We fit out driver and pilot training centres with our own cockpits.
We need a low electric motion platform that carries one cockpit and moves it in heave, pitch and roll. Our own technicians install and service it.

1. Payload: 350 kg with trainee, inertia 125 kg m². Its centre of mass is up to 500 mm above the mounting face when centred, and up to 300 mm when 100 mm off centre.
2. Heave: at least 240 mm, at 200 mm/s and 0.4 g.
3. Pitch and roll: at least 15° each way. Through level, 50 deg/s in pitch and 40 deg/s in roll, with 200 deg/s².
4. For boarding, the mounting face is no higher than 660 mm. Footprint within 1,450 × 1,300 mm, moving parts included.
5. No more than 300 kg without the cockpit. Two people must be able to roll it into place, and a hoist to lift it.
6. We drill the cockpit to suit. Give us at least twelve M8 threads.
7. Supply: 230 V single phase, 16 A, 3.4 kW at peak. Our control cabinet stands apart and gives 24 V DC at 10 A, CAN and a two-channel stop circuit. Its motion controller can enforce limits that you set.
8. The load may be held aloft for an hour. After a stop or loss of mains it must stay up.
9. Floors are up to 10 mm out of level. Some may be drilled, others not. It must not tip on either; gentler motion without anchors is acceptable.
10. Indoor use. Drinks get spilt. It must show when it is live.
11. Technicians must reach the drive electronics without taking the moving parts apart.
12. We need 60 a year, at a middle price. The maker should be a general machine builder with sheet metal, machining, welding, coating and assembly, and suppliers for castings, forgings, plastics, rubber, drives and electronics.

The designer's answer:

**What the cockpit asks of each corner**

1. *Ratings.* I rate heave at 266 mm/s and 0.5 g, pitch at 60 deg/s, roll at 50 deg/s, and both tilts at 250 deg/s². That leaves room over the brief. Level, each of three legs lifts a third of the payload and of a 16 kg frame: 366 × 9.81 / 3 = 1.2 kN. Tilt with a high centre of mass is the hard case, so the controller limits tilt. The sums below take 24°; the rod end's stud brings the limit down to 20°.

2. *Three legs.* Three motions need three drives. Six legs would double the drives for motions nobody asked for. Three upright screw actuators are the real rival. When the frame tilts with 250 deg/s², a payload 0.55 m above its joints pushes sideways with 350 × 4.36 × 0.55 = 840 N, and one leg can take two thirds of it. On a rod extended by 240 mm that puts 134 N m into its guide. A crank and a wide link take this load without a sliding guide.

**Full travel under a low frame**

3. *Linkage.* The crank is 128 mm, the link 449 mm, the shafts lie 564 mm from the centre and the frame's ball joints 440 mm. From 16.8° outward of plumb to 168° inward, a ball rises from 550 to 817 mm: 267 mm of heave. A 110 mm crank over the same angles gives 229 mm, too little.

4. *Cranks swing inward.* At mid stroke the link then stands within 1° of plumb. Swung outward it would lean asin(252 / 449) = 34° and push the frame sideways.

5. *Twin cranks and a horseshoe.* At 24° the side load on a ball is an estimated 1.59 kN. Over the link's length that is 714 N m. Bearings 50 mm apart in a single arm would see 14 kN. Crank bearings 222 mm apart see 3.2 kN, and up to 5 kN with their share of the lift, against 15 kN static for each 32904 taper roller bearing. The horseshoe also straddles the gearbox, which keeps the frame low. Each link stays in its own upright plane, so the frame needs no centre guide.

**Torque, and holding still for an hour**

6. *Needed.* Level, 1.2 kN × 0.128 m = 153 N m, or about 170 with the links. At the worst tilt and offset I estimate 277 N m at rest, 415 at 0.5 g and 438 at 250 deg/s².

7. *Given.* A self-cooled servo motor holds 7 N m at standstill. Through a 45.6:1 helical-bevel gearbox at 94 % that is 300 N m, which I rate at 298. A worm gearbox at 70 % would give 223, too little to lift the 277 without overloading the motor. The inverter caps the peak at 447 N m for gears rated at 450. At 1,690 rpm the crank turns at 222 deg/s; 60 deg/s of pitch through level needs 440 × 1.05 / 128 = 3.6 rad/s, or 206 deg/s.

8. *Shaft and bearings.* A 35 mm shaft of 42CrMo4 passes through the hollow output. Its key bears 447,000 / 17.5 / (115 × 3) = 74 MPa. With the ball at its highest, side load puts 1.59 × 563 / 88 = 10 kN on an output bearing, and lift brings this to about 12 kN. At mid stroke, with the tooth load, I estimate 13 kN. A 6010 carries 16 kN static.

9. *Cranks.* Each is two 8 mm S355 plates on a C45 hub and a bearing housing. Keys carry the torque. Bored fits, not bolts, keep a leg's two pins in line.

10. *Rod end.* An M20 × 1.5 rod end joins link and frame. Its stud bends at the nut. At 24° that would be 1,590 N × 32 / 588 mm³ = 86 MPa, against 89 MPa endurance, and a break would drop an occupied corner. So the controller limits tilt to 20°: 1,180 × 32 / 588 = 64 MPa.

**A base that closes round three gearboxes**

11. *Load.* At peak torque a leg's two pins together carry 447 / 0.128 = 3.5 kN, 217 mm inside the foot. That is 760 N m for the base to carry round each corner.

12. *Structure.* Folded sheet walls of 4 mm bolt to 5 mm cheeks, which clasp each gearbox. A welded frame would have to be handled and coated whole, and its three gearbox seats machined over more than a metre. Risers of 30 mm lift the gearboxes so that even on pads the crank tips clear a flat floor, by 4.6 mm. The corner cover's tongue ties each gearbox's top. The cheek's bend relief reaches an estimated 227 MPa in rated pitch. S235 yields at 235, which is too little with people aboard, so cheeks and covers are of S355MC: for the cheek 355 / 227 = 1.56 against yield. Fatigue at its cut edge has yet to be worked out.

**Standing, stopping and failing safely**

13. *Feet.* M24 feet level the base. Screwed in, they let it down on castors that hang 1 mm clear. Rubber pads allow it to stand 92 mm lower, without feet and castors.

14. *Tipping.* The line between two feet is only 326 mm from the centre. Full ratings therefore require two M10 anchors at each corner. Until they are set, the controller lowers angular acceleration with tilt and speed.

15. *Stops.* A spring brake holds 12 × 45.6 = 547 N m. Buffers catch a coasting crank 1.2° past its low end. They cannot stop a motor that keeps pushing, so each inverter has safely limited speed and position.

**Electrics and cables**

16. One link supply feeds three sealed inverters on trays behind the walls. The motors point inward and end 137 mm from the centre, which leaves the middle for the interface board in its lidded box on a cable ladder. Drive and signal leads come ready-made with their plugs. None goes to the moving frame. The link supply is ventilated, and a drink that ran down to its air slots could reach its 230 V. So a folded hood is glued on its top, which leaves its case undrilled. The hood's lip hangs 14.5 mm in front of the slots and ends 51.5 mm above their lower ends. That keeps off drips up to 15° from plumb: 51.5 × tan 15° = 13.8 mm.

**Making, at 60 a year**

- Walls, cheeks, covers, deck, floor, beams: laser-cut S235, but S355MC for cheeks and covers, folded where needed. No stamping dies. Bends need reliefs, and holes close to a bend are drilled after folding.
- Link plates: laser-cut. Bottom, crank and payload plates: laser-cut, then drilled or bored where position matters.
- Shafts, pins, hubs, housings: turned, with ground fits on shaft and pins.
- Crown blocks and lugs: milled C45.
- Pads and buffers: cut from sheet and strip.
- Bought: gearboxes, brake motors, inverters, link supply, bearings, rod ends, feet, castors, lifting eyes, lamps, connectors.

**Assembly and service**

1. Fit ladder and board to the floor, then the walls with their inverters, then the castor plates.
2. Build each corner on a bench, slide it in and bolt it.
3. Fit the link supply with its hood glued on, plug in the leads, and close box and deck.
4. Slide in the shafts and stack the cranks on their keys before bolting them.
5. Close the horseshoes on their pins, fit the rod ends, and lower the frame on its lugs.
6. For service, prop the raised frame and lift the deck. The link supply comes out behind its side plate.

**Check against the brief**

1. Payload: to be tested. Peak torque has only 2 % in hand (438 of 447 N m).
2. Heave: travel met, 267 mm against 240. Speed and 0.5 g to be tested.
3. Tilt: met. 15° of pitch moves a ball 114 mm and roll 99 mm, of 133 each way. Speed met by the drive: 50 deg/s of pitch needs 440 × 0.873 / 128 = 3.0 rad/s, or 172 of the crank's 222 deg/s, and roll needs less. Acceleration to be tested.
4. Height met, 598 mm against 660. Footprint met without the barrier, about 1,285 × 1,160 mm, and missed with it.
5. Mass met, 260 kg against 300. Rolling on the castors is to be tested, and so is lifting by the three eyes: slings pass close to the frame's corners and need a spreader.
6. Threads met, fifteen M8 for the twelve asked.
7. Supply to be tested: 3.4 kW peak by rating. Heave is estimated at 2.8 kW; 24 V use at 4.4 A of the 10. CAN and the two-channel stop circuit each have their socket.
8. Staying up after a stop or loss of mains met: the brake holds 547 N m against 277. An hour aloft on the motor's 298 N m is to be tested for heat.
9. Level met on the feet: 41 mm of thread is left above each nut, for 10 mm of floor. On pads the base needs shims, which aren't in the model yet. Tipping to be tested, with and without anchors.
10. Spills to be tested: the board's box is drip-proof, and a hood keeps drips off the link supply, whose cooling under it is to be tested too. Three lamps show live drives; their visibility under a cockpit is to be tested.
11. Access missed: the deck comes off with the linkage in place, but nobody may reach in under a raised frame that isn't propped. Three props must come with the platform, rated for frame and cockpit; their seats on frame and base have to be worked out. Reach under a fitted cockpit is to be tested.
12. Price not costed: bought parts and shop hours at 60 a year have to be added up.

Weak spots that stay open, to be settled before release:
- Whether the nuts pressed into the cheeks grip in S355MC, which is harder than S235, is to be checked; if they don't, weld nuts must replace them.
- The cover tongue's relief roots may yield slightly at 24° with full acceleration. Their stress at the 20° limit has to be worked out; if they yield there too, the tongue must be wider.
- Under a crank, the shaft's key seats see up to 207 MPa of shear; their fatigue, notch included, is to be worked out and then tested.
- Cranks and links run unguarded, so the site must keep people away. A barrier must come with the platform, its gate switch in the stop circuit; its distance from the cockpit's sweep has to be worked out, and takes floor space beyond the brief's 1,450 × 1,300 mm, which the buyer must be asked to grant.

**Not yet safe to ride or work under**

The model that follows has neither the props nor the barrier. Both hold up its release, as do fatigue tests of stud, cheek, cover tongue and shaft.

design.py (build123d, millimetres) builds the pieces and their assembly, and ends with product, the parts list, where each made piece names the folder of its shop programs. Its other words: bodies: what moves as one, the first standing still; joins: how the copies of a body hold; joints: a tree, each at 0 in the pose drawn; loops: pins that close a linkage; couples: gears, screws, belts and cables; cables: drawn only; order: each copy with the way it comes from, and how far; show: about six seconds of the product at work; carries: the load of its use; yearly: how many are made in a year; spec: the ratings, loads, sizes and flows of such a product; turn: leaves its place by turning; drives: what moves each axis; tools: tool points with their payload; tolerances: datums, sizes and fits that matter, by piece. Part 1 of 4:

FILE: design.py
"""Low-profile motion platform for 350 kg: three gearmotors, twin cranks and horseshoe links move a triangular frame in heave, pitch and roll."""
import functools
import math

from build123d import *


# A leg's frame has x outward, y across and z up; a side's frame likewise, 60 degrees before its leg.
LEG_ANGLES = (90, 210, 330)
HANDS = (-1, 1)
COS30 = math.cos(math.radians(30))

# ---- Linkage
SHAFT_R, SHAFT_Z = 564, 253
CRANK, LINK, BALL_R = 128, 449, 440
CRANK_POSE, CRANK_LOW, CRANK_HIGH, CRANK_STOP = 2, 16.8, -168, 18  # degrees outward from hanging plumb; at the last the cranks meet their buffers
PIN_R = SHAFT_R + CRANK * math.sin(math.radians(CRANK_POSE))
PIN_Z = SHAFT_Z - CRANK * math.cos(math.radians(CRANK_POSE))
LEAN = math.asin((PIN_R - BALL_R) / LINK)
BALL_Z = PIN_Z + LINK * math.cos(LEAN)

# ---- Sheet, holes and edges; every bend's inner radius is one thickness
SHEET, THIN, FLOOR_T = 4, 3, 5
RELIEF = 4
CLEAR = {3: 3.4, 4: 4.5, 5: 5.5, 6: 6.6, 8: 9, 10: 11}
SUNK_D = 18  # countersink for ISO 10642 M8
CLINCH = {5: (6.4, 0.9, 8.7, 2), 6: (8.7, 0.9, 11, 4), 8: (10.5, 2.2, 12.7, 5.5)}  # self-clinching nuts: hole, shank, body, height
CLINCH_HOLE = {d: size[0] for d, size in CLINCH.items()}
LEAD_IN = 0.5

# ---- Side panels; places on them count from the panel's middle
PANEL_D, PANEL_HALF, PANEL_LOW, PANEL_HIGH = 276, 260, 160, 418
PANEL_MID, PANEL_RISE = (PANEL_LOW + PANEL_HIGH) / 2, (PANEL_HIGH - PANEL_LOW) / 2
RIM_HALF, RIM_WIDTH, RIM_SCREW_D = 238, 40, 252
TAB_ANGLE, TAB_LENGTH = 30, 37
TAB_BOLTS = [(26 if k % 2 else 12, 58 * k) for k in range(-2, 3)]  # from the panel's corner, and up
DECK_SCREWS = [55.5 * k for k in range(-4, 5)]
FLOOR_SCREWS = (-220, -155, -80, 0, 80, 155, 220)
PILOTS, PILOT_D, PILOT_HOLE, PILOT_LENGTH = (-188, -40, 40, 188), 6, 6.3, 10  # pins in each bottom rim locate floor and castor plates
VENT_NEAR, VENT_FAR, VENT_R = 15, 93, 7
VENTS = [((-14, 14), (-50, 50)), ((55, 104), (91, 142)), ((146, 219), (183, 219))]  # each window's near and far edge
NAME_WINDOW = (372, 85, 58.5)  # width, height, middle
NAME_SCREWS = [(s * x, y) for s in (-1, 1) for x, y in ((176, 91), (176, 27), (75, 88), (75, 29))]
FRONT_SCREWS = [(s * x, y) for s in (-1, 1) for x, y in ((197, 91), (197, 27), (131, -1), (131, -32))]
PORT_WINDOW = (336, 95, -56.5)
PORT_SCREWS = [(s * x, y) for s in (-1, 1) for x, y in ((104, -17), (160, -17), (160, -94))]
EXTRA_SCREWS = [(144, 1), (176, 1)]  # their mirror images, and the earth bar's, are open holes
SIDE_SCREWS = [(s * x, y) for s in (-1, 1) for x, y in ((104, -2), (104, -111), (176, -17), (176, -94))] + EXTRA_SCREWS
EARTH_BAR_AT, EARTH_BAR_PITCH, EARTH_BAR = (150, 83), 21, (10, 36, 10)
WINDOW_R, SEAM = 8, 0.5
PORT_Y, SOCKET_PITCH = -84, 1.5
PORTS = {"CAN socket": (-122, 16), "Stop socket": (-62, 20), "Logic socket": (-8, 20), "Mains socket": (58, 25), "Earth stud": (112, 8)}  # place, thread
PORT_PLAY, SOCKET_FLAT = 0.3, 1.2  # a flat on each socket's thread keeps it from turning in its D-hole
SOCKET_THREAD, INLET_THREAD, SOCKET_TAIL = 10, 18, 4
SHELL_D, SHELL_LENGTH, GRIP_LENGTH = 32, 38, 20  # the inlet's back shell shuts its terminals in, and its gland grips cord and earth core
MAINS_D, EARTH_D, EARTH_OFFSET = 10, 4, 8
PANEL_NUTS = {16: (19, 2.8, 2.6), 20: (24, 3, 4.7), 25: (30, 3.5, 8.6)}  # flats, height, grams

# ---- Drive trays
SHELF_Z, SHELF_HALF, SHELF_INNER = 298, 112, 140
INVERTER_D, INVERTER, INVERTER_FINS = 205, (110, 152, 78), 20
INVERTER_SCREWS = [(x, y) for x in (-25, 25) for y in (-92, 92)]
INVERTER_EARTH, EARTH_BOSS, TRAY_EARTH = (45, 88), 10, (10, 105)
HATCH, HATCH_ARMS = (192, 91), (290, 40)  # the side trays' opening passes the link supply

# ---- Link supply, on the floor behind the service plate
SUPPLY_D, SUPPLY, SUPPLY_THREAD = 170, (124, 166, 85), 10
SUPPLY_SCREWS = [(x, y) for x in (-50, 50) for y in (-70, 70)]
EXHAUST, EXHAUST_SLOTS = (80, 6), [12 * k for k in range(-4, 5)]
HOOD_REACH, HOOD_LIP = 16, 25  # the lip keeps drips off the air slots up to 15 degrees from plumb
LINK_CABLE_D, LINK_CABLE_LIFT, LINK_CABLE_CLIPS = 8, 16, (-70, 70)
MAINS_R, MAINS_CLIPS, MAINS_CLIP, CLIP_THREAD = 207, (-25, 25), 14, 8  # the mains cord crosses the first leg on two screwed clips

# ---- Screwed circular plugs: thread, and outside, length and grams
PLUGS = {8: (10, 22, 6), 12: (15, 26, 18), 17: (22, 32, 50), 23: (27, 40, 95)}
PLUG_PITCH, PLUG_GRIP, SOCKET_BOSS = 1, 7, 10
LEAD_BOSS = 10.5  # the moulded relief of a lamp's or switch's lead lines a hole that passes its plug

# ---- Cable ladder, whose top carries the board; heights count from the floor
LADDER_D, LADDER_FOOT, LADDER_HALF, LADDER_HEIGHT = 84, 32, 35, 153
LADDER_SCREWS = [(20, -22), (20, 22)]
LOOM_D = 5  # three cables side by side
TIE_HEIGHTS, TIE_W, TIE_T, TIE_SLOT = (75, 125), 3.6, 1.2, (4, 6)
BOARD, BOARD_LIFT, BOARD_R, BOARD_HOLE = (116, 124, 1.6), 10, 3, 3.2
BOARD_SCREWS = [(x, y) for x in (-53, 53) for y in (-57, 57)]
BOARD_ROWS = (0, 36, -36)  # one for each leg
BOARD_SOCKETS = {"Supply": [(51, 40)], "Stop": [(51, -8)], "CAN": [(51, -36)], "Drive": [(-48, y) for y in BOARD_ROWS], "Brake": [(-32, y) for y in BOARD_ROWS]}

# ---- The board's box: its lid reaches over the walls and sheds what is spilt, and the leads drop into slots in the walls with their plugs on
BOX, BOX_T, BOX_SEAM = (142, 134, 71), 1.5, 0.7
LID_POST, LID_OVERHANG, LID_SKIRT = 60, 7, 11
LID_SEAL, LID_SEAL_T = 6, 3  # the rim squeezes the foam by 30 %
ENTRY_Z, GROMMET_WALL, GROMMET_LIP = 53, 1.5, (2, 1.8)  # the lip's width and thickness
ENTRY_DROP, ENTRY_R, GROMMET_SLIT = BOX[2] - ENTRY_Z, 1, 0.2  # each slot is open to the rim, and its rounded mouth leads the grommet in
CABLE_D = {"Supply": LOOM_D, "Stop": LOOM_D, "CAN": LOOM_D, "Drive": 6, "Brake": 4}
# For each header, the way that its wall faces, and the grommet's place to the left of the wall's middle
ENTRIES = {**{kind: [(0, BOARD_SOCKETS[kind][0][1])] for kind in ("Supply", "Stop", "CAN")}, "Drive": [(0, 10), (90, 44), (270, -44)], "Brake": [(90, -10), (180, -18), (270, 30)]}

# ---- Deck, corner covers and floor
DECK_D, DECK_TOP = 272, PANEL_HIGH + SHEET
DECK_STEPS, DECK_HOLE_R, DECK_HOLE = ((178, 85), (200, 105)), 74, 8
DECK_WINDOWS = [[(178, -25), (178, 25), (223, 51), (223, -51)], [(178, 52), (178, 105), (226, 79)], [(178, -52), (178, -105), (226, -79)]]
COVER_STEPS = ((253, 110), (205, 135))
COVER_WINDOW = [(337, -64), (337, 64), (371, 45), (371, -45)]
KNEE_R, SLOPE, SLOPE_HALF, SLOPE_LENGTH = 402, 55, 68, 124
SLOPE_WINDOWS, SLOPE_WINDOW = (37, 87), (76, 35)
SLOPE_SCREWS, SLOPE_SCREW_Y = (31, 71, 111), 55.5
EYE_R, TONGUE_Z, TONGUE_HALF = 500, 318, 28  # the tongue holds the gearbox upright against the link's side load
TONGUE_RELIEF, TONGUE_RELIEF_DEPTH, TONGUE_RELIEF_R = 6, 3, 2.9  # the depth counts from the start of the bend
EYE_THREAD, EYE_SHANK, EYE_HOLE = 10, 20, 22  # the eye is drawn up to 65 N m, and clamps the bare tongue to a machined boss
LAMP_R, LAMP_SCREW_Y, LAMP_THREAD, LAMP_LEAD_Y, LAMP_BOSS = 283, 80, 10, -60, 6
LAMP, LENS = (44, 200, 16), (32, 174, 5)
FLOOR_STEPS = ((215, 100), (229, 120))
FLOOR_VENT, FLOOR_VENT_R, FLOOR_WINDOW = (112, 84), 122, (100, 62)
CASTOR_PLATE = (248, 348)
CASTOR_R, CASTOR_TRAIL, WHEEL_D, WHEEL_W, AXLE_Z = 305, 33, 110, 36, 56
CASTOR_BOLTS = [(x, y) for x in (-30, 30) for y in (-40, 40)]
FLOOR_EARTH, FLOOR_BOND_R = (186, 112), 186  # from the stud, and to each corner
BOND_LIFT, BOND_RISE, BOND_DROP_R = 6, (4.5, 12), (360, 405)  # a corner's earth lead rises so far from each tag, and drops between the two plates
BOND_CLIPS_R, BOND_CLIPS_X = (258, 340), (-124, 25.5)  # its clips stand beside the cut edges of castor plate and bottom plate

# ---- Corner; x and heights count from the output shaft
CHEEK_T = 5  # the cheeks carry the base between the feet
CHEEK_Y, CHEEK_FOOT, CHEEK_NOSE = 74, -138, (-103, -31)
CHEEK_RELIEF, CHEEK_RELIEF_DEPTH, CHEEK_RELIEF_R = 5, 3, 2.4  # the depth counts from the start of the bend
CHEEK_SOLE, CHEEK_LIP = (-162, 40), (21, 123)  # along the bottom flange, and down the slope
SENSOR_SPOT, SENSOR_TILT = (5.7, -93.5), 45  # beyond the crank's window: steel covers it from 14.5 degrees inward to the buffer, and nowhere else
SENSOR, SENSOR_NOSE, SENSOR_HOLES, SENSOR_LEAD, SENSOR_BOSS = (14, 44, 12), 6, (9, 18), 30, 5  # places count from the sensing spot
SENSOR_SEAT = 7  # under its screws' heads
CLIPS_X, CLIP_LIFT = (-68, -166), 4
PLATE_T, PAD_T = 15, 8  # anchored on its pads, without feet, it keeps the cranks 4.6 mm off the floor
EAR_PAD_D, EAR_NOTCH = 54, (20, 3)
FOOT_X, FOOT_THREAD, FOOT_TOP = 89, 24, 190  # the plate's 15 mm of thread bear 16 times a foot's load, and the nut locks it
EAR_AT, ANCHOR_AT, ANCHOR_D = (-116, 88), (97, 66), 11
BAR_EDGE, STOP_AT, STOP_BLOCK = 69, (83, 85), (5, 48, 15)
BUFFER_TOE, BUFFER_PLAY = 9, 1  # the block is faced with polyurethane, which goes on down through a notch in the crossbar
BOND_X, BOND_THREAD = 59, 10  # the earth screw on the bottom plate; a driver passes the gearbox's nose
RISER = (152, 25, 30)
FOOT_BOLTS_X, FOOT_BOLT_Y = (-96, 26), 51

# ---- Gearbox and motor, bought
CASE_HALF, CASE_NOSE, CASE_TOP, CASE_FLANGE = 65, 59, 63, -159
CASE_FOOT, CASE_SOLE = CHEEK_FOOT + CHEEK_T + RISER[2], 12
NOSE_HOLE_Y, NOSE_HOLES = 56.5, (47, -75)
QUILL_D, QUILL_HALF = 50, 70
TEETH = ((48, 12), (33, 11), (57, 15))  # output stage of module 2, bevel stage of module 2 and input stage of module 1
LAY_AT, LAY_DROP = -48, -36
FLANGE, FLANGE_T = 134, 12
FLANGE_PCD, SPIGOT_D, SPIGOT_H, MOTOR_SHAFT, MOTOR_SHAFT_END = 130, 110, 3.5, 19, 40  # IEC 60072 flange FF130 with four M8, shaft 19 x 40
FLANGE_SCREWS = [(FLANGE_PCD / 2 * math.cos(math.radians(a)), FLANGE_PCD / 2 * math.sin(math.radians(a))) for a in range(45, 360, 90)]
MOTOR_FLANGE, MOTOR_AF, MOTOR_LENGTH, MOTOR_TAIL, COWL_END = 126, 112, 172, 14, 268
ROTOR_D, STATOR_D, CORE = 64, 104, (42, 132)
BRAKE_LENGTH = 51  # its springs press the disc's two faces with 490 N at a radius of 35: 12 N m
ENCODER_AT = MOTOR_LENGTH + BRAKE_LENGTH + 4

# ---- Cranks
SHAFT_D, SHAFT_FIT, SHAFT_CHAMFER, SHAFT_END_THREAD = 35, 34.98, 1, 18
KEY_W, KEY_H, KEY_DEPTH, KEYWAY_TO = 10, 8, 5, 20.8  # DIN 6885 for a 35 mm shaft; the seats in the shaft are P9 and grip their keys
MID_KEY, HUB_KEY = 125, 40  # at 447 N m the flanks bear 74 MPa in the gearbox, and 71 MPa under each crank's two keys
CRANK_Y, CRANK_T, HUB_W, CAP_T = 89, 8, 28, 5
CRANK_OUT = CRANK_Y + 2 * CRANK_T + HUB_W
HUB_Y, SHAFT_HALF = CRANK_Y + CRANK_T + HUB_W / 2, CRANK_OUT - 1
HUB_D, HUB_PCD, HUB_HOLE, SLEEVE_D = 64, 53, 6.4, 40
TIP_AF, HOUSING_D, HOUSING_PCD, HOUSING_HOLE = 56, 56, 46.5, 5.3  # the bolts stand midway between the cups and the rim, and their heads and nuts bear all round
RING_BOLTS = 6
CRANK_WINDOW, CRANK_WINDOW_AT = (28, 42), -66
BEARING_BORE, BEARING_D, BEARING_W, CUP_W = 20, 37, 12, 9  # two 32904 back to back, 15 kN static each
BEARING_SEAT, SHIELD_T = 6, 0.3  # the rest of each cup pilots a crank plate
PRESS = 0.01
HOUSING_FIT = BEARING_D - 2 * PRESS  # N7
HOUSING_WEB = HUB_W - 2 * BEARING_SEAT
JOURNAL = HOUSING_WEB + 2 * (BEARING_W + SHIELD_T)
PIN_SHOULDER_Y = HUB_Y + JOURNAL / 2
PIN_D, PIN_COLLAR, PIN_BODY_Y, PIN_END_Y, PIN_CHAMFER = 27, 24, 140, 198, 1
PIN_PITCH, PIN_THREAD, PIN_RELIEF, PIN_TAIL, PIN_NUT = 1, 11.5, (18.4, 2), 10.4, (32, 9)  # M20 x 1

# ---- Horseshoe links; y counts from the pins
LINK_T, LINK_GAP, LINK_HALF, LINK_BAND, LINK_TOP = 6, 24, 195, 44, 406.5
LINK_SHOULDER, LINK_CROWN, LINK_TOE = 298, 93, 15
PIN_BOLTS = (154.5, 183)
SPACER_BOLTS = [(s * x, y) for s in (-1, 1) for x, y in ((172, 158), (131, 334))]
CROWN_BOLTS = [(x, LINK_TOP - y) for x in (-17, 17) for y in (31, 10)]
LINK_BOLTS = [(s * x, 0) for s in (-1, 1) for x in PIN_BOLTS] + SPACER_BOLTS + CROWN_BOLTS
LINK_HOLE, SPACER_D, CROWN_W = 8.5, 16, 52
CROWN_PROUD = 1.5  # the rod end's nut bears on the milled block alone: bolt play (0.5), cut edge (0.3) and powder (0.1) leave 0.6 over the plates
CROWN_TOP, CROWN_H = LINK_TOP + CROWN_PROUD, LINK_BAND + CROWN_PROUD

# ---- Rod ends, bought: ISO 12240-4, series K
# All side load bends the stud at its nut, 32 mm under the ball, where its root has 588 mm3. With the rated payload 0.3 g sideways gives 730 N (40 MPa),
# the rated accelerations within the controller's limit of 20 degrees of tilt 1180 N (64 MPa), and at 24 degrees they would give 1590 N (86 MPa).
# The thread is rolled after tempering, and with no pull on it endures 89 MPa (VDI 2230).
ROD_END_D = 20  # bore in the ball (H7)
ROD_END_TH = 20  # thread
ROD_END_PITCH = 1.5  # thread pitch
ROD_END_B = 25  # ball width
ROD_END_C = 18  # eye width
ROD_END_HEAD = 50  # eye diameter
ROD_END_BALL = 34.93  # ball diameter
ROD_END_H = 78  # ball's centre to the end of the stud
ROD_END_TL = 47  # thread length
ROD_END_NUT = (30, 9)  # DIN 936: flats, height

# ---- Top frame; heights count from the balls
BEAM_D, BEAM_INNER, BEAM_HOLE_D, BEAM_HALF, BEAM_TOP, BEAM_DEPTH = 239, 207, 220, 312, 36, 45
BEAM_HOLES, BRACE_BOLT, BEAM_BOLTS = (-215, 0, 215), 105.5, (271, 300)
TRIANGLE, TRIANGLE_PITCH, TRIANGLE_PLACES = (25, 21), 39.3, (-7, -6, -4, -3, -1, 0, 1, 3, 4, 6, 7)
BRACE_R, BRACE_INNER, BRACE_HALF = 215, 187, 106
BRACE_PLAY = 1  # for the scatter of four folds; the laps are bare, and the screws spring each ear in by half of it
BRACE_WINDOW, BRACE_PITCH, BRACE_HOLES = (44, 22), 66, (-98, 0, 98)
CORNER_IN, CORNER_OUT, CORNER_HALF, CORNER_WAIST, SKIRT_EDGE, SKIRT_GAP = -110, 46, 45, -52, 14.5, 10  # from the ball
PAYLOAD_T = 12
PAYLOAD_M8, PAYLOAD_M6 = [(38, 0), (-36, 0), (-72, 0), (-90, -32), (-90, 32)], [(-94, 0)]
LUG_Y, LUG_T, LUG_HALF, LUG_BOLT, LUG_BASE, LUG_BOSS = 20, 20, 45, 34, 6, 16
LUG_TOP = BEAM_TOP - THIN - SHEET
BALL_PIN_D, BALL_PIN_THREAD, BALL_NECK, BALL_FLANGE, PIN_WASHER = 14, 14, 20, 25, (28, 3)
PAYLOAD_KG, PAYLOAD_RISE = 350, 500  # with 125 kg m2; its centre so high over the middle of the plates at most, or 2 mm lower for each mm off the middle, to 100 off

# ---- Standing: floor anchors are a condition of the full ratings
# The line between two feet lies 326 mm from the middle. With the rated payload, 250 deg/s2 at the worst tilt asks the third corner to pull 0.5 kN.
# So the installer sets two M10 anchors, good for 2 kN each, through each crossbar's holes: as studs on both sides of the foot, or with the plates on their pads.
# The controller is delivered with a tipping guard on, which only the installer's key lifts, once the six anchors are set.
# The guard allows 250 deg/s2 less 5 for each degree of tilt and 0.5 for each deg/s, and no more speed than this stops in 0.3 s; heave takes its share of it.
# Unanchored, each foot then keeps 180 N or more with any rated payload in any pose, and travel, 0.5 g of heave, and 60 deg/s through level are still reached.


# ======================================================================== helpers
def across(x, y):
    """A leg's point in the frame of the side next to it, and back."""
    return x / 2 + y * COS30, x * COS30 - y / 2


def on_edge(r, d):
    """The point at r along a leg that lies on the side line at d."""
    return r, (d - r / 2) / COS30


def turned(point, angle):
    c, s = math.cos(math.radians(angle)), math.sin(math.radians(angle))
    return (point[0] * c - point[1] * s, point[0] * s + point[1] * c, *point[2:])


def both_y(half):
    return list(half) + [(x, -y, *r) for x, y, *r in reversed(half)]


def both_x(half):
    return list(half) + [(-x, y, *r) for x, y, *r in reversed(half)]


def ring(pcd):
    return [turned((pcd / 2, 0), 360 / RING_BOLTS * k) for k in range(RING_BOLTS)]


def down_slope(s, depth=0):
    """A point of the corner cover's slope, as x and height from the output shaft."""
    x, y = turned((s, -depth), -SLOPE)
    return KNEE_R - SHAFT_R + x, DECK_TOP - SHAFT_Z + y


def setback(radius, angle):
    return radius * math.tan(math.radians(angle / 2))


def outline(corners, radius=0):
    """A sketch through corners (x, y) or (x, y, radius)."""
    with BuildSketch() as sketch:
        Polygon(*[c[:2] for c in corners], align=None)
        for x, y, *own in corners:
            if r := own[0] if own else radius:
                fillet(sketch.vertices().sort_by_distance((x, y, 0))[0], r)
    return sketch.sketch


def drill(places, d):
    """Round holes in the sketch being drawn."""
    with Locations(*places):
        Circle(d / 2, mode=Mode.SUBTRACT)


def spin(profile, mode=Mode.ADD, at=Plane.XY):
    """Revolves a profile of (radius, z) about the z axis of a plane, into the part being built."""
    revolve(at.location * (Plane.XZ * outline(profile)), Axis(at.origin, at.z_dir), mode=mode)


def tube(bore, outside, z0, z1, mode=Mode.ADD, at=Plane.XY):
    spin([(bore / 2, z0), (outside / 2, z0), (outside / 2, z1), (bore / 2, z1)], mode, at)


def block(x0, x1, y0, y1, z0, z1, mode=Mode.ADD):
    with Locations(((x0 + x1) / 2, (y0 + y1) / 2, (z0 + z1) / 2)):
        Box(abs(x1 - x0), abs(y1 - y0), abs(z1 - z0), mode=mode)


def hexagon(af, z0, z1, mode=Mode.ADD, at=Plane.XY):
    with BuildSketch(at.offset(z0)) as sketch:
        RegularPolygon(af / 2, 6, major_radius=False)
    extrude(sketch.sketch, z1 - z0, mode=mode)


def chamfer_mouth(d, at):
    """Chamfers the mouth of a hole; the plane's z points into it."""
    spin([(0, 0), (d / 2 + LEAD_IN, 0), (d / 2, LEAD_IN), (0, LEAD_IN)], Mode.SUBTRACT, at)


def fold(sheet, origin, outward, span, t, angle):
    """Adds a bend at a sheet's edge and gives the flange's plane, with y leading away from the bend; a positive angle folds toward +z."""
    edge = sheet.location * Location((*origin, 0), (0, 0, outward - 90))
    pivot = Pos(0, 0, 2 * t if angle > 0 else -t)
    axis = Plane(edge * pivot)
    section = edge * (Plane.XZ * outline([(span[0], 0), (span[1], 0), (span[1], t), (span[0], t)]))
    revolve(section, Axis(axis.origin, axis.x_dir * math.copysign(1, angle)), abs(angle))
    return Plane(edge * pivot * Rot(angle, 0, 0) * pivot.inverse())


def lip(x0, x1, length, radius=3):
    return outline([(x0, 0), (x1, 0), (x1, length, radius), (x0, length, radius)])


ALONG_X = Plane.YZ
ALONG_Y = Plane((0, 0, 0), x_dir=(-1, 0, 0), z_dir=(0, 1, 0))
ON_Z = (Align.CENTER, Align.CENTER, Align.MIN)


# ======================================================================== base
def panel(vent_side, window, screws):
    """A side wall, seen from outside, with its rims and end tabs folded away from the viewer."""
    end, rim = PANEL_HALF - setback(2 * SHEET, TAB_ANGLE), PANEL_RISE - 2 * SHEET
    top = [(RIM_HALF, rim), (RIM_HALF, rim - 4, 1.9), (RIM_HALF + RELIEF, rim - 4, 1.9), (RIM_HALF + RELIEF, PANEL_RISE), (end, PANEL_RISE)]
    with BuildPart() as part:
        with BuildSketch():
            add(outline(both_x(both_y(top))))
            for (a, b), (c, d) in VENTS:
                for s in (1, -1) if a > 0 else (1,):
                    near, far = vent_side * VENT_NEAR, vent_side * VENT_FAR
                    add(outline([(s * a, near), (s * b, near), (s * d, far), (s * c, far)], VENT_R), mode=Mode.SUBTRACT)
            with Locations((0, window[2])):
                RectangleRounded(*window[:2], WINDOW_R, mode=Mode.SUBTRACT)
            for size, places in screws.items():
                drill(places, CLEAR[size])
        extrude(amount=SHEET)
        for s, holes in ((1, DECK_SCREWS), (-1, FLOOR_SCREWS)):
            with BuildSketch(fold(Plane.XY, (0, s * rim), s * 90, (-RIM_HALF, RIM_HALF), SHEET, -90)):
                add(lip(-RIM_HALF, RIM_HALF, RIM_WIDTH - 2 * SHEET))
                drill([(x, PANEL_D - RIM_SCREW_D - 2 * SHEET) for x in holes], CLINCH_HOLE[6])
                if s < 0:
                    drill([(x, PANEL_D - RIM_SCREW_D - 2 * SHEET) for x in PILOTS], PILOT_D)
            extrude(amount=SHEET)
        for s in (1, -1):
            with BuildSketch(fold(Plane.XY, (s * end, 0), 90 - s * 90, (-PANEL_RISE, PANEL_RISE), SHEET, -TAB_ANGLE)):
                add(lip(-PANEL_RISE, PANEL_RISE, TAB_LENGTH - (PANEL_HALF - end)))
                drill([(up, along - (PANEL_HALF - end)) for along, up in TAB_BOLTS], CLINCH_HOLE[8])
            extrude(amount=SHEET)
    return part.part


EARTH_BAR_SCREWS = [(EARTH_BAR_AT[0], EARTH_BAR_AT[1] + s * EARTH_BAR_PITCH / 2) for s in (-1, 1)]


def make_front_panel():
    return panel(-1, NAME_WINDOW, {5: FRONT_SCREWS})


def make_side_panel():
    return panel(1, PORT_WINDOW, {4: SIDE_SCREWS + [(-x, y) for x, y in EXTRA_SCREWS], 5: both_x(EARTH_BAR_SCREWS)})


def insert(window, screws, ports=()):
    """A plate that lies flush in a panel's window."""
    with BuildPart() as part:
        with BuildSketch():
            with Locations((0, window[2])):
                RectangleRounded(window[0] - 2 * SEAM, window[1] - 2 * SEAM, WINDOW_R - SEAM)
            drill(screws, CLEAR[4])
            for x, thread in ports:
                drill([(x, PORT_Y)], thread + PORT_PLAY)
                if thread in PANEL_NUTS:
                    with Locations((x, PORT_Y + (thread + PORT_PLAY) / 2 - SOCKET_FLAT)):
                        Rectangle(thread, 2 * SOCKET_FLAT, align=(Align.CENTER, Align.MIN))
        extrude(amount=SHEET)
    return part.part


def make_name_plate():
    return insert(NAME_WINDOW, NAME_SCREWS)


def make_connector_plate():
    return insert(PORT_WINDOW, PORT_SCREWS, PORTS.values())


def make_service_plate():
    return insert(PORT_WINDOW, PORT_SCREWS)


def shelf(start, side, *earth):
    """Folds the inverter's shelf from a tray's back, which lies above (1) or below (-1) it."""
    first = PANEL_D - 3 * SHEET
    with BuildSketch(fold(Plane.XY, (0, start), -side * 90, (-SHELF_HALF, SHELF_HALF), SHEET, -90)) as sketch:
        add(lip(-SHELF_HALF, SHELF_HALF, first - SHELF_INNER, 10))
        drill([(-side * y, first - INVERTER_D - x) for x, y in (*INVERTER_SCREWS, *earth)], 4)
    extrude(sketch.sketch, SHEET)


def make_front_tray():
    start = SHELF_Z - PANEL_MID + 2 * SHEET
    half = [(SHELF_HALF, start), (SHELF_HALF, start + 4, 1.9), (SHELF_HALF + RELIEF, start + 4, 1.9), (SHELF_HALF + RELIEF, 2), (122, -4), (122, -41, 4),
            (140, -41, 4), (140, 10, 4), (207, 10, 4), (207, 108, 4)]
    with BuildPart() as part:
        with BuildSketch():
            add(outline(both_x(half)))
            drill(FRONT_SCREWS, CLINCH_HOLE[5])
            drill(NAME_SCREWS, 4)
        extrude(amount=SHEET)
        shelf(start, 1, TRAY_EARTH)
    return part.part


def make_side_tray():
    start = SHELF_Z - PANEL_MID - SHEET
    half = [(SHELF_HALF, start), (SHELF_HALF, start - 4, 1.9), (SHELF_HALF + RELIEF, start - 4, 1.9), (SHELF_HALF + RELIEF, 10), (186, 10, 4), (186, -119, 4)]
    sill = PORT_WINDOW[2] - HATCH[1] / 2
    hatch = [(HATCH_ARMS[0] / 2, sill), (HATCH_ARMS[0] / 2, sill + HATCH_ARMS[1]), (HATCH[0] / 2, sill + HATCH_ARMS[1]), (HATCH[0] / 2, sill + HATCH[1], 4)]
    with BuildPart() as part:
        with BuildSketch():
            add(outline(both_x(half)))
            add(outline(both_x(hatch), WINDOW_R), mode=Mode.SUBTRACT)
            drill(SIDE_SCREWS + PORT_SCREWS, 4)
        extrude(amount=SHEET)
        shelf(start, -1)
    return part.part


def make_cable_ladder():
    """A Z that stands on the floor and holds the board under the deck's closed middle; origin under the upright's back."""
    root = 2 * THIN
    rise, middle, half = LADDER_HEIGHT - 2 * root, LADDER_D - THIN, BOARD[1] / 2 + 2
    with BuildPart() as part:
        with BuildSketch():
            add(outline(both_y([(root, LADDER_HALF), (LADDER_FOOT, LADDER_HALF, 4)])))
            drill(LADDER_SCREWS, CLEAR[4])
        extrude(amount=THIN)
        back = fold(Plane.XY, (root, 0), 180, (-LADDER_HALF, LADDER_HALF), THIN, 90)
        with BuildSketch(back):
            add(outline(both_x([(LADDER_HALF, 0), (LADDER_HALF, rise)])))
            with Locations(*[(s * (3 * LOOM_D + TIE_SLOT[0]) / 2, z - root) for s in HANDS for z in TIE_HEIGHTS]):
                Rectangle(*TIE_SLOT, mode=Mode.SUBTRACT)
        extrude(amount=THIN)
        with BuildSketch(fold(back, (0, rise), 90, (-LADDER_HALF, LADDER_HALF), THIN, -90)):
            add(outline(both_x([(LADDER_HALF, 0), (LADDER_HALF, 12, 4), (half, middle - BOARD[0] / 2 - 2, 4), (half, middle + BOARD[0] / 2 + 2, 4)])))
            drill([(y, middle - x) for x, y in BOARD_SCREWS], 3)
        extrude(amount=THIN)
    return part.part


def wall_distance(size, facing):
    """How far a box's wall stands from its middle, and half of its length."""
    return (size[1] / 2, size[0] / 2) if facing % 180 else (size[0] / 2, size[1] / 2)


def entry_slot(width):
    """A U about a lead's axis that reaches up to the box's rim."""
    with BuildSketch() as sketch:
        Circle(width / 2)
        Rectangle(width, ENTRY_DROP, align=(Align.CENTER, Align.MIN))
    return sketch.sketch


def make_board_box():
    """The end walls close over the edges of the side walls. The seams are open, and drain the box: it keeps out drips and dropped parts, and the varnish keeps out damp."""
    root = 2 * BOX_T
    with BuildPart() as part:
        with BuildSketch():
            Rectangle(BOX[0] - 2 * root, BOX[1] - 2 * root)
            drill(BOARD_SCREWS, CLEAR[3])
        extrude(amount=BOX_T)
        for facing in (90, 270, 0, 180):
            out, half = wall_distance(BOX, facing)
            edge = half - BOX_T - BOX_SEAM if facing % 180 else half
            with BuildSketch(fold(Plane.XY, turned((out - root, 0), facing), facing, (root - half, half - root), BOX_T, 90)) as side:
                add(outline(both_x([(half - root, 0), (half - root, 1), (edge, 1 + root), (edge, BOX[2] - root)])))
                for kind, entries in ENTRIES.items():
                    for left in (left for wall, left in entries if wall == facing):
                        with Locations((-left, ENTRY_Z - root)):
                            add(entry_slot(CABLE_D[kind] + 2 * GROMMET_WALL), mode=Mode.SUBTRACT)
                        fillet(side.vertices().sort_by_distance((-left, BOX[2] - root, 0))[:2], ENTRY_R)
            extrude(amount=BOX_T)
    return part.part


def make_box_lid():
    root, size = 2 * BOX_T, [side + 2 * LID_OVERHANG for side in BOX[:2]]
    with BuildPart() as part:
        with BuildSketch():
            Rectangle(size[0] - 2 * root, size[1] - 2 * root)
            drill(BOARD_SCREWS, CLEAR[3])
        extrude(amount=BOX_T)
        for facing in range(0, 360, 90):
            out, half = wall_distance(size, facing)
            with BuildSketch(fold(Plane.XY, turned((out - root, 0), facing), facing, (root - half, half - root), BOX_T, -90)):
                add(lip(root - half, half - root, LID_SKIRT - root, 2))
            extrude(amount=BOX_T)
    return part.part


def make_lid_seal():
    with BuildPart() as part:
        with BuildSketch():
            for s, mode in ((1, Mode.ADD), (-1, Mode.SUBTRACT)):
                RectangleRounded(*[side - BOX_T + s * LID_SEAL for side in BOX[:2]], 1, mode=mode)
        extrude(amount=LID_SEAL_T)
    return part.part


def make_supply_hood():
    """Glued on the link supply's top, whose case stays undrilled; its lip hangs in front of the air slots."""
    root, half = 2 * BOX_T, SUPPLY[1] / 2
    edge = root - SUPPLY[0] / 2 - HOOD_REACH
    with BuildPart() as part:
        block(edge, SUPPLY[0] / 2, -half, half, 0, BOX_T)
        with BuildSketch(fold(Plane.XY, (edge, 0), 180, (-half, half), BOX_T, -90)):
            add(lip(-half, half, HOOD_LIP - root))
        extrude(amount=BOX_T)
    return part.part


def three_cornered(steps, radius):
    """The outline of deck or floor: it lies on the three rims and steps back at each leg."""
    half = [(*p, radius) for p in steps] + [(*on_edge(steps[-1][0], DECK_D), 4)]
    return outline([turned(p, a) for a in LEG_ANGLES for p in both_y(half[::-1])[::-1]])


def make_deck():
    with BuildPart() as part:
        with BuildSketch():
            add(three_cornered(DECK_STEPS, 12))
            for a in LEG_ANGLES:
                for window in DECK_WINDOWS:
                    add(outline([turned(p, a - 60) for p in window], 4), mode=Mode.SUBTRACT)
                drill([turned((RIM_SCREW_D, y), a - 60) for y in DECK_SCREWS[3:6]], CLEAR[6])
                drill([turned((DECK_HOLE_R, 0), a)], DECK_HOLE)
        extrude(amount=SHEET)
    return part.part


def make_floor():
    with BuildPart() as part:
        with BuildSketch():
            add(three_cornered(FLOOR_STEPS, 12))
            with PolarLocations(FLOOR_VENT_R, len(LEG_ANGLES), start_angle=LEG_ANGLES[0]):
                RectangleRounded(*FLOOR_VENT, WINDOW_R, mode=Mode.SUBTRACT)
            RectangleRounded(*FLOOR_WINDOW, WINDOW_R, mode=Mode.SUBTRACT)
            drill([turned((RIM_SCREW_D, y), a - 60) for a in LEG_ANGLES for y in FLOOR_SCREWS[2:5]], CLEAR[6])
            drill([turned((RIM_SCREW_D, y), a - 60) for a in LEG_ANGLES for y in PILOTS[1:3]], PILOT_HOLE)
            drill([turned(p, LEG_ANGLES[0] - 60) for p in (FLOOR_EARTH, *[(LADDER_D + x, y) for x, y in LADDER_SCREWS])], 4)
            drill([turned((FLOOR_BOND_R, 0), a) for a in LEG_ANGLES], 4)
            drill([turned((MAINS_R, y), LEG_ANGLES[0]) for y in MAINS_CLIPS], CLEAR[4])
            drill([turned((SUPPLY_D + x, y), LEG_ANGLES[1] - 60) for x, y in SUPPLY_SCREWS], CLEAR[4])
            with Locations(*[turned((SUPPLY_D, y), LEG_ANGLES[1] - 60) for y in EXHAUST_SLOTS]):  # the braking resistor's air leaves here
                SlotOverall(*EXHAUST, rotation=LEG_ANGLES[1] - 60, mode=Mode.SUBTRACT)
        extrude(amount=FLOOR_T)
    return part.part


def make_castor_plate():
    with BuildPart() as part:
        with BuildSketch():
            add(outline(both_y([on_edge(r, DECK_D) for r in CASTOR_PLATE]), 6))
            drill(both_y([across(RIM_SCREW_D, y) for y in FLOOR_SCREWS[5:]]), CLEAR[6])
            drill(both_y([across(RIM_SCREW_D, PILOTS[-1])]), PILOT_HOLE)
            drill([(CASTOR_R + x, y) for x, y in CASTOR_BOLTS], CLEAR[8])
        extrude(amount=FLOOR_T)
    return part.part


def make_corner_cover():
    """The deck's corner, its slope down to the gearbox, and the tongue under the lifting eye."""
    outer, inner = setback(2 * SHEET, SLOPE), setback(SHEET, SLOPE)
    knee, length = KNEE_R - outer, SLOPE_LENGTH - outer
    root = (DECK_TOP - TONGUE_Z - SHEET) / math.sin(math.radians(SLOPE))
    eye = EYE_R - KNEE_R - root * math.cos(math.radians(SLOPE)) - inner
    root -= outer + inner
    wide, deep, r = TONGUE_RELIEF, TONGUE_RELIEF_DEPTH, TONGUE_RELIEF_R
    half = [(*COVER_STEPS[0], 14), (*COVER_STEPS[1], 4), (*on_edge(COVER_STEPS[1][0], DECK_D), 4), (*across(DECK_D, PANEL_HALF - 2), 10), (knee - 14, SLOPE_HALF, 8), (knee, SLOPE_HALF)]
    with BuildPart() as part:
        with BuildSketch():
            add(outline(both_y(half)))
            add(outline(COVER_WINDOW, 4), mode=Mode.SUBTRACT)
            drill(both_y([across(RIM_SCREW_D, y) for y in DECK_SCREWS[6:]]), CLEAR[6])
            drill(both_y([(LAMP_R, LAMP_SCREW_Y)]), CLEAR[4])
            drill([(LAMP_R, LAMP_LEAD_Y)], LEAD_BOSS + 0.5)
        extrude(amount=SHEET)
        slope = fold(Plane.XY, (knee, 0), 0, (-SLOPE_HALF, SLOPE_HALF), SHEET, -SLOPE)
        with BuildSketch(slope):
            add(outline(both_x([(SLOPE_HALF, 0), (SLOPE_HALF, length, 3), (TONGUE_HALF + wide, length), (TONGUE_HALF + wide, root - deep, r), (TONGUE_HALF, root - deep, r), (TONGUE_HALF, root)])))
            with Locations(*[(0, s - outer) for s in SLOPE_WINDOWS]):
                RectangleRounded(*SLOPE_WINDOW, 5, mode=Mode.SUBTRACT)
            drill(both_x([(SLOPE_SCREW_Y, s - outer) for s in SLOPE_SCREWS]), CLEAR[6])
        extrude(amount=SHEET)
        with BuildSketch(fold(slope, (0, root), 90, (-TONGUE_HALF, TONGUE_HALF), SHEET, SLOPE)):
            add(lip(-TONGUE_HALF, TONGUE_HALF, eye + 15, 20))
            drill([(0, eye)], CLEAR[EYE_THREAD])
        extrude(amount=SHEET)
    return part.part

# ======================================================================== corner
@functools.cache
def make_left_cheek():
    """Origin on the output shaft, in the outer face. Sole, nose and lip fold in round the gearbox; the wing folds out onto the panel's tab."""
    wing_angle = 90 - TAB_ANGLE
    corner_r, corner_y = across(PANEL_D, PANEL_HALF)
    run = (corner_y + CHEEK_T / 2 - CHEEK_Y) / COS30
    back = corner_r + CHEEK_T * COS30 + run / 2 - SHAFT_R + setback(CHEEK_T, wing_angle)
    wing = run - setback(CHEEK_T, wing_angle)
    top, sole, nose = PANEL_HIGH - 1 - SHAFT_Z, CHEEK_FOOT + 2 * CHEEK_T, CASE_NOSE - CHEEK_T
    (s0, s1), edge, root = CHEEK_LIP, SHEET + 1, SHEET + 2 * CHEEK_T
    wide, deep, r = CHEEK_RELIEF, CHEEK_RELIEF_DEPTH, CHEEK_RELIEF_R
    corners = [(back, CHEEK_FOOT), (CHEEK_SOLE[0] - wide, CHEEK_FOOT), (CHEEK_SOLE[0] - wide, sole + deep, r), (CHEEK_SOLE[0], sole + deep, r), (CHEEK_SOLE[0], sole),
               (CHEEK_SOLE[1], sole), (nose, CHEEK_NOSE[0]), (nose, CHEEK_NOSE[1]), (-22, CHEEK_NOSE[1], 15),
               down_slope(s1 + wide, edge), (*down_slope(s1 + wide, root + deep), r), (*down_slope(s1, root + deep), r), down_slope(s1, root), down_slope(s0, root),
               (*down_slope(s0, root + deep), r), (*down_slope(s0 - wide, root + deep), r), down_slope(s0 - wide, edge), (back + 8, top), (back, top)]
    flat = CHEEK_Y - 2 * CHEEK_T
    with BuildPart() as part:
        with BuildSketch():
            add(outline(corners))
            add(outline([(-149, -33), (-87, -33), (-106, -2), (-149, -2)], 5), mode=Mode.SUBTRACT)
            with Locations((-139, -78)):
                SlotOverall(50, 17, rotation=90, mode=Mode.SUBTRACT)
            for x, half in zip(FOOT_BOLTS_X, (20, 15)):  # a spanner reaches the gearbox's nuts here
                add(outline([(x - half, -97, 4), (x + half, -97, 4), (x + half, -59, 10), (x - half, -59, 10)]), mode=Mode.SUBTRACT)
        extrude(amount=CHEEK_T)
        with BuildSketch(fold(Plane.XY, (0, sole), -90, (-CHEEK_SOLE[1], -CHEEK_SOLE[0]), CHEEK_T, 90)):
            add(lip(-CHEEK_SOLE[1], -CHEEK_SOLE[0], 28))
            drill([(-x, flat - FOOT_BOLT_Y) for x in FOOT_BOLTS_X], CLEAR[8])
        extrude(amount=CHEEK_T)
        with BuildSketch(fold(Plane.XY, (nose, 0), 0, (-CHEEK_NOSE[1], -CHEEK_NOSE[0]), CHEEK_T, 90)):
            add(lip(-CHEEK_NOSE[1], -CHEEK_NOSE[0], 24, 5))
            drill([(-NOSE_HOLES[1], flat - NOSE_HOLE_Y)], CLEAR[8])
        extrude(amount=CHEEK_T)
        with BuildSketch(fold(Plane.XY, down_slope(0, root), 90 - SLOPE, CHEEK_LIP, CHEEK_T, 90)):
            add(lip(s0, s1, 19))
            drill([(s, flat - SLOPE_SCREW_Y) for s in SLOPE_SCREWS], CLINCH_HOLE[6])
        extrude(amount=CHEEK_T)
        with BuildSketch(fold(Plane.XY, (back, 0), 180, (CHEEK_FOOT, top), CHEEK_T, -wing_angle)):
            add(outline([(CHEEK_FOOT, 0), (top, 0), (top, wing + 1, 3), (PANEL_LOW - 4 - SHAFT_Z, wing + 1, 3), (CHEEK_FOOT, 19, 3)]))
            drill([(PANEL_MID + up - SHAFT_Z, wing - along) for along, up in TAB_BOLTS], CLEAR[8])
        extrude(amount=CHEEK_T)
    return part.part


def on_sensor(along):
    x, y = turned((0, along), SENSOR_TILT)
    return SENSOR_SPOT[0] + x, SENSOR_SPOT[1] + y


SENSOR_AT, SENSOR_SCREWS = on_sensor(SENSOR_LEAD), [on_sensor(y) for y in SENSOR_HOLES]


def make_right_cheek():
    with BuildPart() as part:
        add(make_left_cheek().mirror(Plane.XY))
        with Locations(*SENSOR_SCREWS):
            Cylinder(3 / 2, 2 * CHEEK_T, mode=Mode.SUBTRACT)
        with Locations(SENSOR_AT):
            Cylinder((LEAD_BOSS + 0.5) / 2, 2 * CHEEK_T, mode=Mode.SUBTRACT)  # the reference switch's lead
    return part.part


FOOT_BOLTS = [(x, s * FOOT_BOLT_Y) for x in FOOT_BOLTS_X for s in (-1, 1)]
NOTCH = (STOP_AT[1] - BUFFER_PLAY, STOP_AT[1] + STOP_BLOCK[1] + BUFFER_PLAY)
BAR_BACK = [(BAR_EDGE, 76, 4), (BAR_EDGE, NOTCH[0]), *[(STOP_AT[0], y, BUFFER_PLAY) for y in NOTCH], (74, NOTCH[1]), (74, 140, 2), (97, 140, 5)]
TAP_DRILL_M4 = 3.3


def make_bottom_plate():
    half = [(-144, 116, 27), (-88, 116, 27), (-88, 76, 10), *BAR_BACK, (117, 62, 25), (106, 36, 14), (118, 15, 25)]
    with BuildPart() as part:
        with BuildSketch():
            add(outline(both_y(half)))
            with Locations((-42, 0)):
                SlotOverall(124, 60, mode=Mode.SUBTRACT)
            drill([(FOOT_X, 0)], FOOT_THREAD)
            drill(both_y([EAR_AT, ANCHOR_AT]), ANCHOR_D)  # M10 floor anchors
            drill([(BOND_X, 0)], TAP_DRILL_M4)
        extrude(amount=PLATE_T)
        with Locations((BOND_X, 0, PLATE_T)):
            Hole(4 / 2, BOND_THREAD)
        with Locations(*[Location((x, y, 0), (180, 0, 0)) for x, y in FOOT_BOLTS]):
            CounterSinkHole(CLEAR[8] / 2, SUNK_D / 2, PLATE_T, 90)
    return part.part


def make_stop_block():
    with BuildPart() as part:
        Box(*STOP_BLOCK, align=ON_Z)
    return part.part


def on_buffer(height):
    """A point of the buffer's face, which lies parallel to the facet of the crank's tip; from the block's face and the plate's underside."""
    slant, facet = math.radians(45 - CRANK_STOP), CRANK * math.cos(math.radians(45)) + TIP_AF / 2
    return (facet + (CHEEK_FOOT - PLATE_T + height) * math.sin(slant)) / math.cos(slant) - STOP_AT[0], height


BUFFER_HEIGHT = PLATE_T + STOP_BLOCK[2]
BUFFER = [(0, 0), (0, BUFFER_HEIGHT), on_buffer(BUFFER_HEIGHT), on_buffer(BUFFER_TOE), (BAR_EDGE - STOP_AT[0], 0)]


def make_stop_buffer():
    """70 Shore A, 8 MPa. A leg's two take the 18 J of a drive that coasts in at 197 deg/s in 6 degrees (9 mm), with 430 N m at most; 3 mm are then left to the steel."""
    with BuildPart() as part:
        with BuildSketch(Plane.XZ):
            add(outline(BUFFER))
        extrude(amount=STOP_BLOCK[1] / 2, both=True)
    return part.part


def make_bar_pad():
    with BuildPart() as part:
        with BuildSketch():
            add(outline([(70, 45), (70, 130), (76, 139), (96, 139), (100, 122), (94, 120), (99, 100), (105, 102), (114, 64), (108, 45)], 1.5))
            drill([ANCHOR_AT], ANCHOR_D + 3)
        extrude(amount=PAD_T)
    return part.part


def make_ear_pad():
    with BuildPart() as part:
        with BuildSketch():
            Circle(EAR_PAD_D / 2)
            with PolarLocations(EAR_PAD_D / 2, 3):
                RectangleRounded(3 * EAR_NOTCH[1], EAR_NOTCH[0], 1.5, mode=Mode.SUBTRACT)
            drill([(0, 0)], ANCHOR_D + 3)
        extrude(amount=PAD_T)
    return part.part


RISER_PITCH = FOOT_BOLTS_X[1] - FOOT_BOLTS_X[0]


def make_riser():
    with BuildPart() as part:
        Box(*RISER, align=ON_Z)
        with Locations((-RISER_PITCH / 2, 0, RISER[2]), (RISER_PITCH / 2, 0, RISER[2])):
            Hole(CLEAR[8] / 2)
    return part.part


# ======================================================================== cranks
def key_seat(y, length, side=1):
    with BuildSketch(Plane((0, 0, 0), x_dir=(side, 0, 0), z_dir=(0, 0, side)).offset(SHAFT_D / 2 - KEY_DEPTH)) as sketch:
        with Locations((0, y)):
            SlotOverall(length, KEY_W, rotation=90)
    extrude(sketch.sketch, KEY_H, mode=Mode.SUBTRACT)


TAP_DRILL_M8, DRILL_POINT = 6.8, 1.2


def tapped_ends(d, half, thread, chamfer_size):
    """The section of a round bar with an M8 hole in each end."""
    hole = half - thread - 5
    return both_y([(0, hole - DRILL_POINT), (TAP_DRILL_M8 / 2, hole), (TAP_DRILL_M8 / 2, half - thread), (4, half - thread), (4, half), (d / 2 - chamfer_size, half), (d / 2, half - chamfer_size)])


HUB_SEAT = HUB_KEY + 2 * KEY_W  # it runs out at the shaft's end
HUB_SEAT_Y = HUB_Y + KEY_W / 2


def make_drive_shaft():
    with BuildPart() as part:
        spin(tapped_ends(SHAFT_FIT, SHAFT_HALF, SHAFT_END_THREAD, SHAFT_CHAMFER), at=ALONG_Y)
        key_seat(0, MID_KEY)
        for s in HANDS:
            for side in HANDS:
                key_seat(s * HUB_SEAT_Y, HUB_SEAT, side)
    return part.part


def bush(bore, outside, length, edge=LEAD_IN):
    a, b = bore / 2, outside / 2
    return [(a + edge, 0), (b - edge, 0), (b, edge), (b, length - edge), (b - edge, length), (a + edge, length), (a, length - edge), (a, edge)]


SLEEVE_BORE, SLEEVE_LENGTH = SHAFT_D + 0.2, CRANK_Y - QUILL_HALF


def make_shaft_sleeve():
    with BuildPart() as part:
        spin(bush(SLEEVE_BORE, SLEEVE_D, SLEEVE_LENGTH))
    return part.part


def make_crank_hub():
    with BuildPart() as part:
        spin(bush(SHAFT_D, HUB_D, HUB_W))
        block(-KEY_W / 2, KEY_W / 2, -KEYWAY_TO, KEYWAY_TO, 0, HUB_W, Mode.SUBTRACT)
        with Locations(*[(x, y, HUB_W) for x, y in ring(HUB_PCD)]):
            Hole(HUB_HOLE / 2)
    return part.part


def make_crank_cap():
    """Its screw, at 10 N m, draws the crank against sleeve and quill; the shaft ends 1 mm short of it."""
    with BuildPart() as part:
        with BuildSketch():
            Circle(HUB_D / 2)
            drill(ring(HUB_PCD), HUB_HOLE)
            drill([(0, 0)], CLEAR[8])
        extrude(amount=CAP_T)
    return part.part


TIP_BOLTS = [(x, y - CRANK) for x, y in ring(HOUSING_PCD)]


def crank_outline():
    flat = setback(TIP_AF / 2, 45)
    with BuildSketch() as sketch:
        Circle(HUB_D / 2)
        add(outline(both_x([(HUB_D / 2, 0), (TIP_AF / 2, -CRANK + flat), (TIP_AF / 2, -CRANK - flat, 2), (flat, -CRANK - TIP_AF / 2, 2)])))
        with Locations((0, CRANK_WINDOW_AT)):
            RectangleRounded(*CRANK_WINDOW, 6, mode=Mode.SUBTRACT)
    return sketch.sketch


CRANK_BORES = {(0, 0): SHAFT_D, (0, -CRANK): BEARING_D}


def make_crank_plate():
    """It sits on the shaft and on both keys as the hub does, so that a leg's two pins stand in line."""
    with BuildPart() as part:
        with BuildSketch():
            add(crank_outline())
            for place, d in CRANK_BORES.items():
                drill([place], d)
            Rectangle(KEY_W, 2 * KEYWAY_TO, mode=Mode.SUBTRACT)
            drill(ring(HUB_PCD), HUB_HOLE)
            drill(TIP_BOLTS, HOUSING_HOLE)
        extrude(amount=CRANK_T)
        for place, d in CRANK_BORES.items():
            chamfer_mouth(d, Plane((*place, 0)))
    return part.part


HOUSING_WEB_D = 33


def make_bearing_housing():
    seat, web = HOUSING_FIT / 2, HOUSING_WEB_D / 2
    with BuildPart() as part:
        spin(bush(HOUSING_FIT, HOUSING_D, HUB_W)[:-1] + [(seat, HUB_W - BEARING_SEAT), (web, HUB_W - BEARING_SEAT), (web, BEARING_SEAT), (seat, BEARING_SEAT), (seat, LEAD_IN)])
        with Locations(*[(x, y, HUB_W) for x, y in ring(HOUSING_PCD)]):
            Hole(HOUSING_HOLE / 2)
    return part.part


PIN_BODY, PIN_END = PIN_BODY_Y - PIN_SHOULDER_Y, PIN_END_Y - PIN_SHOULDER_Y
PIN_JOURNAL_D = BEARING_BORE - 0.01  # g6: the load stands still on the cones, and the nut slides them to their preload
PIN_LENGTH = JOURNAL + PIN_TAIL


def make_crank_pin():
    """Origin at the shoulder; the journal and the nut's thread lie below it, the flats for the link plates above."""
    j, t, g, r, c = PIN_JOURNAL_D / 2, BEARING_BORE / 2, PIN_RELIEF[0] / 2, PIN_D / 2, PIN_CHAMFER
    relief = PIN_THREAD - PIN_LENGTH
    with BuildPart() as part:
        spin([(0, -PIN_LENGTH), (t - c, -PIN_LENGTH), (t, c - PIN_LENGTH), (t, relief), (g, relief), (g, relief + PIN_RELIEF[1]), (j, relief + PIN_RELIEF[1]), (j, 0),
              (PIN_COLLAR / 2, 0), (PIN_COLLAR / 2, PIN_BODY), (r - c, PIN_BODY), (r, PIN_BODY + c), (r, PIN_END - c), (r - c, PIN_END), (0, PIN_END)])
        for s in HANDS:
            block(s * LINK_GAP / 2, s * PIN_D, -PIN_D, PIN_D, PIN_BODY, PIN_END, Mode.SUBTRACT)
        for y in PIN_BOLTS:
            tube(0, LINK_HOLE, -PIN_D, PIN_D, Mode.SUBTRACT, Plane((0, 0, y - PIN_SHOULDER_Y), z_dir=(1, 0, 0)))
            for s in HANDS:
                chamfer_mouth(LINK_HOLE, Plane((s * LINK_GAP / 2, 0, y - PIN_SHOULDER_Y), z_dir=(-s, 0, 0)))
    return part.part


# ======================================================================== links
def make_horseshoe_plate():
    inner, step = LINK_HALF - LINK_BAND, setback(LINK_BAND, 45)
    half = [(LINK_CROWN, LINK_TOP, 66), (LINK_HALF, LINK_SHOULDER, 66), (LINK_HALF, -LINK_TOE, 8), (inner - 6.5, -LINK_TOE, 8), (inner - 6.5, 12, 8), (inner, 21, 8),
            (inner, LINK_SHOULDER - step, 58), (LINK_CROWN - step, LINK_TOP - LINK_BAND, 58)]
    with BuildPart() as part:
        with BuildSketch():
            add(outline(both_x(half)))
            drill(LINK_BOLTS, LINK_HOLE)
        extrude(amount=LINK_T)
    return part.part


def make_link_spacer():
    with BuildPart() as part:
        spin([(LINK_HOLE / 2, 0), *bush(LINK_HOLE, SPACER_D, LINK_GAP)[1:5], (LINK_HOLE / 2, LINK_GAP)])
    return part.part


CROWN_HOLES = [(x, y - CROWN_TOP) for x, y in CROWN_BOLTS]


def make_crown_block():
    """Origin in the middle of its top face, where the rod end screws in."""
    with BuildPart() as part:
        Box(CROWN_W, CROWN_H, LINK_GAP, align=(Align.CENTER, Align.MAX, Align.CENTER))
        with Locations(*[(x, y, LINK_GAP / 2) for x, y in CROWN_HOLES]):
            Hole(LINK_HOLE / 2)
        tube(0, ROD_END_TH, -CROWN_H, 0, Mode.SUBTRACT, ALONG_Y)
    return part.part


SPACER_SPIGOT, SPACER_REACH = 12, LUG_Y - ROD_END_B / 2
SPACER_SPHERE = ROD_END_BALL / 2 - 0.02
SPACER_COLLAR = math.sqrt(SPACER_SPHERE ** 2 - (ROD_END_B / 2) ** 2)
SPACER_THROAT = math.sqrt(SPACER_SPHERE ** 2 - (BALL_NECK / 2) ** 2) - ROD_END_B / 2
BALL_SPACER = [(ROD_END_D / 2 - 0.32, -SPACER_SPIGOT), (ROD_END_D / 2 - 0.02, 0.3 - SPACER_SPIGOT), (ROD_END_D / 2 - 0.02, 0), (SPACER_COLLAR, 0), (BALL_NECK / 2, SPACER_THROAT),
               (BALL_NECK / 2, SPACER_REACH - 4), (BALL_FLANGE / 2, SPACER_REACH - 1), (BALL_FLANGE / 2, SPACER_REACH)]


def make_ball_spacer():
    """Its collar carries the ball's sphere on down to a slim neck, so that the race lies on it to 26 degrees of tilt."""
    bore = BALL_PIN_D / 2
    with BuildPart() as part:
        with BuildSketch(Plane.XZ):
            with BuildLine():
                Polyline(*BALL_SPACER[4:], (bore + LEAD_IN, SPACER_REACH), (bore, SPACER_REACH - LEAD_IN), (bore, -SPACER_SPIGOT), *BALL_SPACER[:4])
                RadiusArc(*BALL_SPACER[3:5], -SPACER_SPHERE)
            make_face()
        revolve(axis=Axis.Z)
    return part.part


BALL_PIN_HALF, BALL_PIN_FIT = LUG_Y + LUG_T - 0.5, BALL_PIN_D - 0.03


def make_ball_pin():
    with BuildPart() as part:
        spin(tapped_ends(BALL_PIN_FIT, BALL_PIN_HALF, BALL_PIN_THREAD, LEAD_IN))
    return part.part


# ======================================================================== top frame
LUG_BOLTS = [(x, s * (LUG_Y + LUG_T / 2)) for x in (-LUG_BOLT, LUG_BOLT) for s in (-1, 1)]
CORNER_BOLTS = both_y([(across(BEAM_HOLE_D, y)[0] - BALL_R, across(BEAM_HOLE_D, y)[1]) for y in BEAM_BOLTS])
BRACE_BOLTS = both_y([across(BEAM_HOLE_D, BRACE_BOLT)])


def make_lug():
    flank = 23
    tip = -LUG_BOSS / math.cos(math.radians(55))
    with BuildPart() as part:
        with BuildSketch():
            add(outline([(0, tip, LUG_BOSS), *both_x([(flank, LUG_BASE, 4.5), (LUG_HALF, LUG_BASE, 2), (LUG_HALF, LUG_TOP, 2)])]))
            drill([(0, 0)], BALL_PIN_D)
        extrude(amount=LUG_T)
        for s in (-1, 1):
            tube(0, CLEAR[8], LUG_BASE, LUG_TOP, Mode.SUBTRACT, Plane((s * LUG_BOLT, 0, LUG_T / 2), z_dir=(0, 1, 0)))
            chamfer_mouth(CLEAR[8], Plane((s * LUG_BOLT, LUG_TOP, LUG_T / 2), z_dir=(0, -1, 0)))
        chamfer_mouth(BALL_PIN_D, Plane.XY)
    return part.part


def make_corner_plate():
    with BuildPart() as part:
        with BuildSketch():
            add(outline(both_y([(CORNER_IN, 76, 12), (CORNER_WAIST, CORNER_HALF - 2, 20), (CORNER_OUT, CORNER_HALF - 2, 6)])))
            drill(LUG_BOLTS + PAYLOAD_M8, CLEAR[8])
            drill(CORNER_BOLTS, CLINCH_HOLE[8])
            drill(PAYLOAD_M6, CLEAR[6])
        extrude(amount=SHEET)
    return part.part
